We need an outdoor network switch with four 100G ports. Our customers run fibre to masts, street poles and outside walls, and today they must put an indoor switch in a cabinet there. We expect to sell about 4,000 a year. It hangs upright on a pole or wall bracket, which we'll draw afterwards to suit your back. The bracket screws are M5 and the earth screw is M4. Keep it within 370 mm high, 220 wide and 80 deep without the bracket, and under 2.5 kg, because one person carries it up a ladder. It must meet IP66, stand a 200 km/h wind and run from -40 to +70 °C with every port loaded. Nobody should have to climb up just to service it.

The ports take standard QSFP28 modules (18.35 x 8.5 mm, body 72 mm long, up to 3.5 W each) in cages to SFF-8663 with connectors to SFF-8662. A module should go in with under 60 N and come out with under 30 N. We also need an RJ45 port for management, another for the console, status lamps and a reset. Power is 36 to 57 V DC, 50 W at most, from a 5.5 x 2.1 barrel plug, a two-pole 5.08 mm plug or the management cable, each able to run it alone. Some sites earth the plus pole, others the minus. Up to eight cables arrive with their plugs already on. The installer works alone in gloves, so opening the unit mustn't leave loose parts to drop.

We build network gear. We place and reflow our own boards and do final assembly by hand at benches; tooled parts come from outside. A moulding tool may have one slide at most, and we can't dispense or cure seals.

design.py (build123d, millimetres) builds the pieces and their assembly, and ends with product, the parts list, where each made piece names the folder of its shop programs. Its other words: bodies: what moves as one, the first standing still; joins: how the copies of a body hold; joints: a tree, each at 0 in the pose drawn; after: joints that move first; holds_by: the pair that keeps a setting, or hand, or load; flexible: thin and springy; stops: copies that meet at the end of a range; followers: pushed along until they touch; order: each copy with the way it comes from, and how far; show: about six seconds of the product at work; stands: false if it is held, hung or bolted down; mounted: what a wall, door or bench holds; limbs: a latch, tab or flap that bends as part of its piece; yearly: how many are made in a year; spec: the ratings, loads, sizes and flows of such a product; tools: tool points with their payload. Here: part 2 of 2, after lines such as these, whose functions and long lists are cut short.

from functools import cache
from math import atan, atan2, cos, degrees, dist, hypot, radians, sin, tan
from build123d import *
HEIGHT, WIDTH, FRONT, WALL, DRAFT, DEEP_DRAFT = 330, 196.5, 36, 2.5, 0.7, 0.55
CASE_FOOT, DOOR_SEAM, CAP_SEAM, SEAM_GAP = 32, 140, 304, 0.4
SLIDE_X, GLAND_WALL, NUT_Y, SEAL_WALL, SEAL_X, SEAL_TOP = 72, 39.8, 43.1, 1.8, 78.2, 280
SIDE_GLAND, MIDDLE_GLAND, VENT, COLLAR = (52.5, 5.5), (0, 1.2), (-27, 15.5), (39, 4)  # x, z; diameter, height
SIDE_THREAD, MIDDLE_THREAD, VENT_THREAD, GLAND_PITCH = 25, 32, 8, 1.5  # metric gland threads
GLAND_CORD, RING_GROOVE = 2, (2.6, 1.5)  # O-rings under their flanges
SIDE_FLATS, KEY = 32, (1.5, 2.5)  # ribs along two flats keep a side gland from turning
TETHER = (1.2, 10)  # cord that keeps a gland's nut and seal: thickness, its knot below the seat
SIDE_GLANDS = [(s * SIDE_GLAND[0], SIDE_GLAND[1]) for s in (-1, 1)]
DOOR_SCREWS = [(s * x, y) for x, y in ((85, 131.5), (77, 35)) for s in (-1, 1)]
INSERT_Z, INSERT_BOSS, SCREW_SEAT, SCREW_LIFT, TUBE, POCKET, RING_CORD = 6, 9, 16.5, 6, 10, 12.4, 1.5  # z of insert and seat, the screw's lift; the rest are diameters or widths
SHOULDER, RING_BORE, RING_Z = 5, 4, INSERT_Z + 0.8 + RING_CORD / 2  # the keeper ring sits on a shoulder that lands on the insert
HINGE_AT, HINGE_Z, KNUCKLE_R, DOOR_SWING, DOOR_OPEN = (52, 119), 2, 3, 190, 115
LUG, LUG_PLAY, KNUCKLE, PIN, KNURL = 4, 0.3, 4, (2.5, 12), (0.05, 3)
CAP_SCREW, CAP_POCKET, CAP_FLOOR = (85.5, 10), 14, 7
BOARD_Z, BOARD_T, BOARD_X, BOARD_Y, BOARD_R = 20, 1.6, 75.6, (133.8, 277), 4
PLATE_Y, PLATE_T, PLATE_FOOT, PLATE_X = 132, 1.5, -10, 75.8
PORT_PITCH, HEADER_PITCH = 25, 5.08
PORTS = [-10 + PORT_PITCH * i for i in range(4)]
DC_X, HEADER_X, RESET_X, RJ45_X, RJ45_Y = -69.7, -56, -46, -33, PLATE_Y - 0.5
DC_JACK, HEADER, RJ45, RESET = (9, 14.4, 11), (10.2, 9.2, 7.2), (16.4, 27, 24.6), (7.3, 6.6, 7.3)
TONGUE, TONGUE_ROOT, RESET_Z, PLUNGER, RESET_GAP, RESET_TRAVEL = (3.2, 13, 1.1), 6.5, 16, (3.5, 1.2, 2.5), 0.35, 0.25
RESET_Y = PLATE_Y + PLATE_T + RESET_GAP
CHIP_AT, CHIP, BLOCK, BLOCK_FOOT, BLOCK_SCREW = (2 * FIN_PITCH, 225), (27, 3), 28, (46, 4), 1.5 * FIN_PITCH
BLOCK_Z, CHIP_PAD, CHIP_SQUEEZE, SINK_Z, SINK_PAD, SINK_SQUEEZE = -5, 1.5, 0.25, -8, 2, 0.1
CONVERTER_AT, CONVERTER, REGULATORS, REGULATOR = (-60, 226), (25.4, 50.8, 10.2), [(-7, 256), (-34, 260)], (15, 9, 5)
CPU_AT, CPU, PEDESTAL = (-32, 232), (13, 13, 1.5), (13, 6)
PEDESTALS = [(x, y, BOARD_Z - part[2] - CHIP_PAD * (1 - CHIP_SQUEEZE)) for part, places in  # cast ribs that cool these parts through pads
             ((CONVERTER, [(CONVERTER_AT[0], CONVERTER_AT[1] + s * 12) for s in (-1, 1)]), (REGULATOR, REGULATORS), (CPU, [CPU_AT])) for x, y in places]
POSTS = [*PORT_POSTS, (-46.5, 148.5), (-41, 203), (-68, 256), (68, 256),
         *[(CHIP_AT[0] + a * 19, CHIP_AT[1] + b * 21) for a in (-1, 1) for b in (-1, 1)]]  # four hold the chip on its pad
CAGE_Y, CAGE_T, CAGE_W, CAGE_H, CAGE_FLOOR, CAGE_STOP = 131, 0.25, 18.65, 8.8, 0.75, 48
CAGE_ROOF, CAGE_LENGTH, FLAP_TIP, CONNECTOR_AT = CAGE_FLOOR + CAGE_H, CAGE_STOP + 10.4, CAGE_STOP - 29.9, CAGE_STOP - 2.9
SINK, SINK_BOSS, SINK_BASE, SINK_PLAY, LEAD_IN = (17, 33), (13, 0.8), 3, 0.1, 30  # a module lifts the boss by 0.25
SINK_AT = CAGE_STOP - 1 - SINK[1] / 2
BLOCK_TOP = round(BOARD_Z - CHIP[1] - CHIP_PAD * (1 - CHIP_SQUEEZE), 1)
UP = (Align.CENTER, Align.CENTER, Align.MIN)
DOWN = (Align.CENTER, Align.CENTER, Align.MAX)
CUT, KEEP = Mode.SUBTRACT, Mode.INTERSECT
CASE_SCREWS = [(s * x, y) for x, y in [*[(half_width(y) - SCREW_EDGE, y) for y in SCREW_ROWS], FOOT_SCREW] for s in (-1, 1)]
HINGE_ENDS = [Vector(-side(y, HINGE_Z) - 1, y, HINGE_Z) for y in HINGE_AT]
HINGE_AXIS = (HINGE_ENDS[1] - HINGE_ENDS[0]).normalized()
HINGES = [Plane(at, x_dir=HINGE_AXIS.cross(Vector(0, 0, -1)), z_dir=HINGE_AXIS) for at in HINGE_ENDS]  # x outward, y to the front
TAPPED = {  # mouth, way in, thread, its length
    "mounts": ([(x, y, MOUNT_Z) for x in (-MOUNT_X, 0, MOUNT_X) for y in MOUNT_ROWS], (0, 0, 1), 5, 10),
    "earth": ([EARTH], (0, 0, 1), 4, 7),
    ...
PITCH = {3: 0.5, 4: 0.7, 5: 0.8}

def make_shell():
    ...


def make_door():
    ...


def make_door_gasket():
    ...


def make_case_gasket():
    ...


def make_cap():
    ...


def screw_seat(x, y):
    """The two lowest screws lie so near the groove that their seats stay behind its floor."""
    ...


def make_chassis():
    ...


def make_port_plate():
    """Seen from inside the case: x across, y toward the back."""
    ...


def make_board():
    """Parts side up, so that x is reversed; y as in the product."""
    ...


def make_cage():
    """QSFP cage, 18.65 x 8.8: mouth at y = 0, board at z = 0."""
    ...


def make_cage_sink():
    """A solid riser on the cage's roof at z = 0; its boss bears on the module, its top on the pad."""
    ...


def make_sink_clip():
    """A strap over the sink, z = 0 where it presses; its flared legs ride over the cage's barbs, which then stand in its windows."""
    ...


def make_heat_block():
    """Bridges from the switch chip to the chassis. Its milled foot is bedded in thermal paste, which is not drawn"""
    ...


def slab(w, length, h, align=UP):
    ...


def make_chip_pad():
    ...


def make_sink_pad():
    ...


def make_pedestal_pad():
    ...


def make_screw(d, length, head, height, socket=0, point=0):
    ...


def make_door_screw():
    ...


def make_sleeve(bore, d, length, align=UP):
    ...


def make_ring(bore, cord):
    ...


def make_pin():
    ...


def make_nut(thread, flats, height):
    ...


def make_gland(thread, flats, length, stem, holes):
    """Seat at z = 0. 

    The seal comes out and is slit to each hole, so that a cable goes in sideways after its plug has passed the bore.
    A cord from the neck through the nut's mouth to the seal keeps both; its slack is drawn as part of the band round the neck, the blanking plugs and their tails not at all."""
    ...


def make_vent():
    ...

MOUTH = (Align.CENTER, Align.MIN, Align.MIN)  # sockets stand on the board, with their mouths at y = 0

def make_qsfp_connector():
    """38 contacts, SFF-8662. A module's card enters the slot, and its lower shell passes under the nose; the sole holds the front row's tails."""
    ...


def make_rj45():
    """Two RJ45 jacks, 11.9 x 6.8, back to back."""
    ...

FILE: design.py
def make_dc_jack():
    """For a 5.5 x 2.1 barrel plug."""
    with BuildPart() as jack:
        Box(*DC_JACK, align=MOUTH)
        with BuildSketch(Plane.XZ), Locations((0, 6.5)):
            Circle(6.3 / 2)
        extrude(amount=-10, mode=CUT)
        with BuildSketch(Plane.XZ.offset(-1.5)), Locations((0, 6.5)):
            Circle(1)
        extrude(amount=-9)
    return jack.part

def make_header():
    """For a two-pole terminal plug."""
    with BuildPart() as header:
        Box(*HEADER, align=MOUTH)
        with Locations([(s * HEADER_PITCH / 2, 0, 0.9) for s in (-1, 1)]):
            Box(3.8, 7, 5.4, align=MOUTH, mode=CUT)
            with Locations((0, 1.5, 2.2)):
                Box(0.8, 6, 0.8, align=MOUTH)
    return header.part


def make_plunger():
    with BuildPart() as plunger:
        Cylinder(PLUNGER[0] / 2, PLUNGER[1] + PLUNGER[2], align=UP)
    return plunger.part


def make_reset_switch():
    with BuildPart() as switch:
        Box(*RESET, align=MOUTH)
        with BuildSketch(Plane.XZ), Locations((0, BOARD_Z - RESET_Z)):
            Circle(PLUNGER[0] / 2 + 0.05)
        extrude(amount=-PLUNGER[2] - RESET_TRAVEL, mode=CUT)
    return switch.part


def on_board(x, y, z=0):
    return Pos(x, y, BOARD_Z - z) * Rot(0, 180, 0)


def upright(x, y, z):
    return [x, -z, y]


STAND = Location(Plane.XZ)  # from lying on its back to upright

if __name__ == "__main__":
    cage, sink, clip, connector = make_cage(), make_cage_sink(), make_sink_clip(), make_qsfp_connector()
    case_screw, door_screw = make_screw(3.5, 13, 6.6, 2.9, point=1.4), make_door_screw()
    short_screw, cap_screw, block_screw = make_screw(3, 8, 5.6, 2.4), make_screw(3, 12, 5.6, 2.4), make_screw(3, 10, 5.6, 2.4)
    insert, ring, pin = make_sleeve(4, 5, 6, DOWN), make_ring(RING_BORE, RING_CORD), make_pin()
    gland, nut = make_gland(SIDE_THREAD, SIDE_FLATS, 34, 10, 3), make_nut(SIDE_THREAD, 30, 5)
    regulator, pedestal_pad = slab(*REGULATOR), make_pedestal_pad()
    assembly = Compound(children=[
        STAND * make_chassis(),  # Chassis-1
        STAND * make_shell(),  # Shell-1
        STAND * make_case_gasket(),  # Case gasket-1
        *[STAND * Pos(x, y, screw_seat(x, y)) * Rot(180, 0, 0) * case_screw for x, y in CASE_SCREWS],  # Case screw
        Pos(0, 0, CAP_SEAM) * make_cap(),  # Cap-1
        *[Pos(s * CAP_SCREW[0], -CAP_SCREW[1], CAP_SEAM + CAP_FLOOR) * cap_screw for s in (-1, 1)],  # Cap screw
        STAND * make_door(),  # Door-1
        STAND * make_door_gasket(),  # Door gasket-1
        *[STAND * Location(hinge) * Rot(turn, 0, 0) * Pos(0, 0, -PIN[1] / 2) * pin for hinge, turn in zip(HINGES, (0, 180))],  # Hinge pin
        *[STAND * Pos(x, y, SCREW_SEAT) * door_screw for x, y in DOOR_SCREWS],  # Door screw
        *[STAND * Pos(x, y, RING_Z) * ring for x, y in DOOR_SCREWS],  # Keeper ring
        *[STAND * Pos(x, y, INSERT_Z) * insert for x, y in DOOR_SCREWS],  # Insert
        *[Pos(x, -z, GLAND_WALL) * gland for x, z in SIDE_GLANDS],  # Side gland
        *[Pos(x, -z, NUT_Y) * nut for x, z in SIDE_GLANDS],  # Gland nut
        Pos(0, -MIDDLE_GLAND[1], GLAND_WALL - COLLAR[1]) * make_gland(MIDDLE_THREAD, 41, GLAND_WALL - COLLAR[1] - TETHER[0], 13, 4),  # Middle gland-1
        Pos(VENT[0], -VENT[1], GLAND_WALL) * make_vent(),  # Vent-1
        Pos(VENT[0], -VENT[1], NUT_Y) * make_nut(VENT_THREAD, 12, 4),  # Vent nut-1
        *[Pos(x, -z, GLAND_WALL - RING_GROOVE[1] / 2) * make_ring(SIDE_THREAD, GLAND_CORD) for x, z in SIDE_GLANDS],  # Side gland seal
        Pos(0, -MIDDLE_GLAND[1], GLAND_WALL - COLLAR[1] - RING_GROOVE[1] / 2) * make_ring(MIDDLE_THREAD, GLAND_CORD),  # Middle gland seal-1
        Pos(VENT[0], -VENT[1], GLAND_WALL - RING_GROOVE[1] / 2) * make_ring(VENT_THREAD, GLAND_CORD),  # Vent seal-1
        Pos(0, 0, PLATE_Y) * make_port_plate(),  # Port plate-1
        STAND * on_board(0, 0, -BOARD_T) * make_board(),  # Board-1
        *[STAND * Pos(x, y, BOARD_Z + BOARD_T) * short_screw for x, y in POSTS],  # Board screw
        *[STAND * on_board(x, CAGE_Y) * cage for x in PORTS],  # Cage
        *[STAND * on_board(x, CAGE_Y + CONNECTOR_AT) * connector for x in PORTS],  # QSFP connector
        *[STAND * on_board(x, CAGE_Y + SINK_AT, CAGE_ROOF + CAGE_T) * sink for x in PORTS],  # Cage sink
        *[STAND * on_board(x, CAGE_Y + SINK_AT, CAGE_ROOF + CAGE_T + SINK_BASE) * clip for x in PORTS],  # Sink clip
        STAND * on_board(RJ45_X, RJ45_Y) * make_rj45(),  # RJ45 jack-1
        STAND * on_board(DC_X, PLATE_Y) * make_dc_jack(),  # DC jack-1

        STAND * on_board(HEADER_X, PLATE_Y) * make_header(),  # Power header-1
        STAND * on_board(RESET_X, RESET_Y + PLUNGER[1]) * make_reset_switch(),  # Reset switch-1
        Pos(RESET_X, -RESET_Z, RESET_Y) * make_plunger(),  # Reset plunger-1
        STAND * on_board(*CHIP_AT) * slab(CHIP[0], CHIP[0], CHIP[1]),  # Switch chip-1
        STAND * on_board(*CPU_AT) * slab(*CPU),  # Processor-1
        STAND * on_board(*CONVERTER_AT) * slab(*CONVERTER),  # Isolated converter-1
        *[STAND * on_board(*at) * regulator for at in REGULATORS],  # Step-down module
        *[STAND * Pos(*at) * pedestal_pad for at in PEDESTALS],  # Pedestal thermal pad
        STAND * Pos(*CHIP_AT, BLOCK_Z) * make_heat_block(),  # Heat block-1
        *[STAND * Pos(x, y, z + BLOCK_FOOT[1]) * block_screw for x, y, z in TAPPED["block"][0]],  # Block screw
        STAND * Pos(*CHIP_AT, BLOCK_TOP) * make_chip_pad(),  # Chip thermal pad-1
        STAND * Pos((PORTS[0] + PORTS[-1]) / 2, CAGE_Y + SINK_AT, SINK_Z) * make_sink_pad(),  # Sink thermal pad-1
    ])


def copies(name, count):
    return [f"{name}-{i + 1}" for i in range(count)]


def thread(d, pitch, z0, z1, male=True):
    return [{"male": male, "d": d, "pitch": pitch, "from": [0, 0, z0], "to": [0, 0, z1]}]


WHITE, BLACK, STAINLESS = "#e4e4e4 plastic", "black plastic", "stainless steel"
OUT, BACK, TOP, BELOW = [0, -1, 0], [0, 1, 0], [0, 0, 1], [0, 0, -1]
CAPTIVE = [f"screw {i + 1}" for i in range(len(DOOR_SCREWS))]
UNDONE = {f"{name}.slide": SCREW_LIFT for name in CAPTIVE}
PRESSED = degrees((RESET_GAP + RESET_TRAVEL) / (RESET_Z - TONGUE_ROOT + PLUNGER[0] / 2))
SOLDERED = ["Switch chip-1", "Processor-1", "Isolated converter-1", *copies("Step-down module", 2),
            *copies("QSFP connector", 4), "RJ45 jack-1", "DC jack-1", "Power header-1", "Reset switch-1"]
PEDESTAL_PADS = copies("Pedestal thermal pad", len(PEDESTALS))
product = {
    "name": "Outdoor four-port 100G switch",
    "yearly": 4000,
    "pieces": {
        "Chassis": {"folder": "chassis", "material": "aluminium A380", "finish": "#7d8688 paint"},
        "Shell": {"folder": "shell", "material": "PC V0", "finish": WHITE},

        "Cap": {"folder": "cap", "material": "PC V0", "finish": WHITE},
        "Door": {"folder": "door", "material": "PC V0", "finish": WHITE},
        "Case gasket": {"folder": "case_gasket", "material": "foam", "finish": "grey rubber"},  # closed-cell silicone sponge, 80 kPa
        "Door gasket": {"folder": "door_gasket", "material": "foam", "finish": "white rubber"},  # extra-soft closed-cell EPDM sponge, 15 kPa
        "Port plate": {"folder": "port_plate", "material": "PC V0", "finish": WHITE},
        "Board": {"folder": "board", "material": "FR4"},  # low-loss laminate
        "Cage": {"folder": "cage", "material": "nickel silver"},
        "Cage sink": {"folder": "cage_sink", "material": "aluminium 6063-T6", "finish": "black anodised aluminium"},
        "Sink clip": {"folder": "sink_clip", "material": "stainless spring steel 301", "flexible": True},
        "Heat block": {"folder": "heat_block", "material": "aluminium 6063-T6"},
        "Chip thermal pad": {"folder": "chip_pad", "material": "silicone", "finish": "blue rubber"},  # all are gap pads, filled to 6 W/mK
        "Pedestal thermal pad": {"folder": "pedestal_pad", "material": "silicone", "finish": "blue rubber"},
        "Sink thermal pad": {"folder": "sink_pad", "material": "silicone", "finish": "blue rubber"},  # ultra-soft, 35 kPa at 25%, with a dry glass-cloth face toward the sinks
        "Case screw": {"bought": "TAPPING 3.5x13", "finish": STAINLESS},
        "Cap screw": {"bought": "ISO7045 M3x12", "finish": STAINLESS},  # all M3 screws have a locking patch
        "Door screw": {"bought": "captive shoulder screw M4 x 16, hex socket, grooved for a ring", "material": "stainless steel 304", "threads": thread(4, PITCH[4], INSERT_Z - SCREW_SEAT, -16)},
        "Board screw": {"bought": "ISO7045 M3x8"},
        "Block screw": {"bought": "ISO7045 M3x10"},
        "Hinge pin": {"bought": "knurled pin 2.5 x 12", "material": "stainless steel 304"},
        "Keeper ring": {"bought": "ORING 4x1.5"},
        "Side gland seal": {"bought": "ORING 25x2"},
        "Middle gland seal": {"bought": "ORING 32x2"},
        "Vent seal": {"bought": "ORING 8x2"},
        "Insert": {"bought": "INSERT M4x6"},
        "Side gland": {"bought": "cable gland M25 x 1.5, IP68, slit three-hole seal with blanking plugs, nut, seal and plugs kept by a polyester cord", "material": "PA6", "finish": BLACK, "threads": thread(SIDE_THREAD, GLAND_PITCH, 0, 10)},
        "Gland nut": {"bought": "gland lock nut M25 x 1.5", "material": "PA6", "finish": BLACK, "threads": thread(SIDE_THREAD, GLAND_PITCH, 0, 5, False)},
        "Middle gland": {"bought": "cable gland M32 x 1.5, IP68, slit four-hole seal with blanking plugs, nut, seal and plugs kept by a polyester cord", "material": "PA6", "finish": BLACK, "threads": thread(MIDDLE_THREAD, GLAND_PITCH, 0, 13)},
        "Vent": {"bought": "membrane vent plug M8, IP68", "material": "PA6", "finish": BLACK, "threads": thread(VENT_THREAD, 1.25, 0, 8.5)},
        "Vent nut": {"bought": "lock nut M8", "material": "PA6", "finish": BLACK, "threads": thread(VENT_THREAD, 1.25, 0, 4, False)},
        "QSFP connector": {"bought": "QSFP28 connector, 38 contacts", "finish": BLACK, "grams": 2},
        "RJ45 jack": {"bought": "stacked RJ45 jack, shielded, with PoE magnetics", "finish": "nickel", "grams": 12},
        "DC jack": {"bought": "DC jack 5.5 x 2.1, 60 V 5 A", "finish": BLACK, "grams": 2},
        "Power header": {"bought": "two-pole header 5.08, 8 A", "finish": "green plastic", "grams": 1},
        "Reset switch": {"bought": "right-angle tactile switch 6 x 6, 1.6 N", "finish": BLACK},
        "Reset plunger": {"bought": "right-angle tactile switch 6 x 6, 1.6 N", "finish": BLACK},
        "Switch chip": {"bought": "switch chip, BGA 27 x 27, 16 W", "finish": "nickel", "grams": 7},
        "Processor": {"bought": "processor, BGA 13 x 13, 1.9 W", "finish": BLACK, "grams": 0.5},
        "Isolated converter": {"bought": "DC/DC converter 2 x 1 inch, 18 to 75 V in, 12 V 5 A out, isolated to 3000 V, loss 3.3 W", "finish": "nickel", "grams": 34},
        "Step-down module": {"bought": "step-down module, BGA 15 x 9, 20 A, loss 2.6 W", "finish": BLACK, "grams": 2},
    },
    "bodies": {
        "case": ["Chassis-1"],
        "door": ["Door-1", "Door gasket-1", *copies("Hinge pin", 2)],
        **{name: [f"Door screw-{i + 1}", f"Keeper ring-{i + 1}"] for i, name in enumerate(CAPTIVE)},
        "plunger": ["Reset plunger-1"],
    },
    "joins": [
        *[[part, "Board-1", "solder"] for part in SOLDERED + copies("Cage", 4)],
        *[[f"Sink clip-{i}", f"Cage-{i}", "snap"] for i in range(1, 5)],
        *[[f"Keeper ring-{i}", f"Door screw-{i}", "press"] for i in range(1, 5)],  # stretched into its groove
        *[[insert, "Shell-1", "press"] for insert in copies("Insert", 4)],  # set with heat
        *[[pin, "Door-1", "press"] for pin in copies("Hinge pin", 2)],
        ["Door gasket-1", "Door-1", "glue"],  # by its adhesive back
        ["Chip thermal pad-1", "Heat block-1", "glue"],  # the pads cling by their own tack until the board squeezes them
        *[[pad, "Chassis-1", "glue"] for pad in ["Sink thermal pad-1", *PEDESTAL_PADS]],
    ],
    "joints": [
        {"name": "door", "type": "hinge", "on": "case", "moves": "door", "at": upright(*HINGE_ENDS[0]), "axis": upright(*-HINGE_AXIS),
         "range": [0, DOOR_SWING], "after": UNDONE, "holds_by": "hand"},
        *[{"name": name, "type": "turn-slide", "on": "door", "moves": name, "at": upright(x, y, SCREW_SEAT), "axis": OUT, "range": [0, SCREW_LIFT]}
          for name, (x, y) in zip(CAPTIVE, DOOR_SCREWS)],  # threaded into the inserts for 5.5 of the lift, free in the door beyond it
        {"name": "plunger", "type": "slide", "on": "case", "moves": "plunger", "at": [RESET_X, -RESET_Z, PLATE_Y], "axis": TOP, "range": [0, RESET_TRAVEL]},
    ],
    "limbs": [{"name": "reset", "of": "Port plate-1", "box": [[RESET_X - 2, -BOARD_Z, -1], [RESET_X + 2, -TONGUE_ROOT, 2]],
               "at": [RESET_X, -TONGUE_ROOT, PLATE_Y + PLATE_T / 2], "axis": [-1, 0, 0], "range": [0, PRESSED]}],
    "followers": [{"joint": "plunger", "between": ["Reset plunger-1", "reset"], "toward": -1}],
    "stops": [{"joint": "door", "at": DOOR_SWING, "between": ["Door-1", "Chassis-1"]}],
    "order": [
        {"put": ["Chassis-1"]},
        {"put": ["Heat block-1", "Sink thermal pad-1", *PEDESTAL_PADS, "Case gasket-1"], "from": OUT, "travel": 50},
        {"put": [*copies("Block screw", 2), "Chip thermal pad-1"], "from": OUT, "travel": 40},
        {"group": "board", "steps": [
            {"put": ["Board-1"]},
            {"put": [*SOLDERED, "Reset plunger-1"], "from": BACK, "travel": 30},
            {"put": copies("Cage", 4), "from": BACK, "travel": 30},
            {"put": copies("Cage sink", 4), "from": BACK, "travel": 30},
            {"put": copies("Sink clip", 4), "from": BACK, "travel": 30},
            {"put": ["Port plate-1"], "from": BELOW, "travel": 15}]},
        {"put": ["@board"], "from": OUT, "travel": 60},
        {"put": copies("Board screw", len(POSTS)), "from": OUT, "travel": 20},
        {"group": "shell", "steps": [
            {"put": ["Shell-1"]},
            {"put": copies("Insert", 4), "from": OUT, "travel": 40},
            {"put": [*copies("Side gland seal", 2), "Middle gland seal-1", "Vent seal-1"], "from": BELOW, "travel": 20},
            {"put": ["Middle gland-1"], "from": BELOW, "travel": 30},
            {"put": [*copies("Side gland", 2), "Vent-1"], "from": BELOW, "travel": 50},
            {"put": [*copies("Gland nut", 2), "Vent nut-1"], "path": [[0, 0, 12], [0, 60, 0]]}]},
        {"put": ["@shell"], "from": OUT, "travel": 70},
        {"put": copies("Case screw", len(CASE_SCREWS)), "from": BACK, "travel": 40},
        {"put": ["Cap-1"], "from": TOP, "travel": 30},
        {"put": copies("Cap screw", 2), "from": TOP, "travel": 40},
        {"group": "door", "steps": [
            {"put": ["Door-1"]},
            {"put": ["Door gasket-1"], "from": BACK, "travel": 50},
            {"put": copies("Door screw", 4), "from": OUT, "travel": 40},
            {"put": copies("Keeper ring", 4), "from": BACK, "travel": 30}]},
        {"put": ["@door"], "from": OUT, "travel": 60},
        {"put": ["Hinge pin-1"], "from": upright(*-HINGE_AXIS), "travel": 30},
        {"put": ["Hinge pin-2"], "from": upright(*HINGE_AXIS), "travel": 30},
    ],
    "show": [
        {"move": UNDONE | {f"{name}.turn": round(360 * SCREW_LIFT / PITCH[4]) for name in CAPTIVE}, "seconds": 1.5},
        {"move": {"door": DOOR_OPEN}, "seconds": 2},
        {"move": {"reset": PRESSED}, "seconds": 0.4},
        {"move": {"reset": 0}, "seconds": 0.4},
        {"light": True, "seconds": 1.5},
    ],
    "stands": False,
    "mounted": ["Chassis-1"],
    "spec": {
        "size": [200, 70, HEIGHT], "volts": 48, "watts": 44, "ip": 66, "grams": 1700,  # the mass is a guess
        "mates": [["Cage-1", "QSFP cage"], ["RJ45 jack-1", "RJ45 jack"], ["Chassis-1", "M5"], ["Chassis-1", "M4"]],
        "swap": {"pull": OUT, "grip": "Shell-1", "tools": True, "undo": copies("Door screw", 4)},  # then it is unplugged and unbolted from its bracket
        "loads": [{"on": "Shell-1", "newtons": 80, "way": BACK}, {"on": "Door-1", "newtons": 70, "way": BACK},  # wind of 200 km/h, by their areas
                  {"on": "QSFP connector-2", "newtons": 60, "way": TOP}],  # a module going in
    },
}
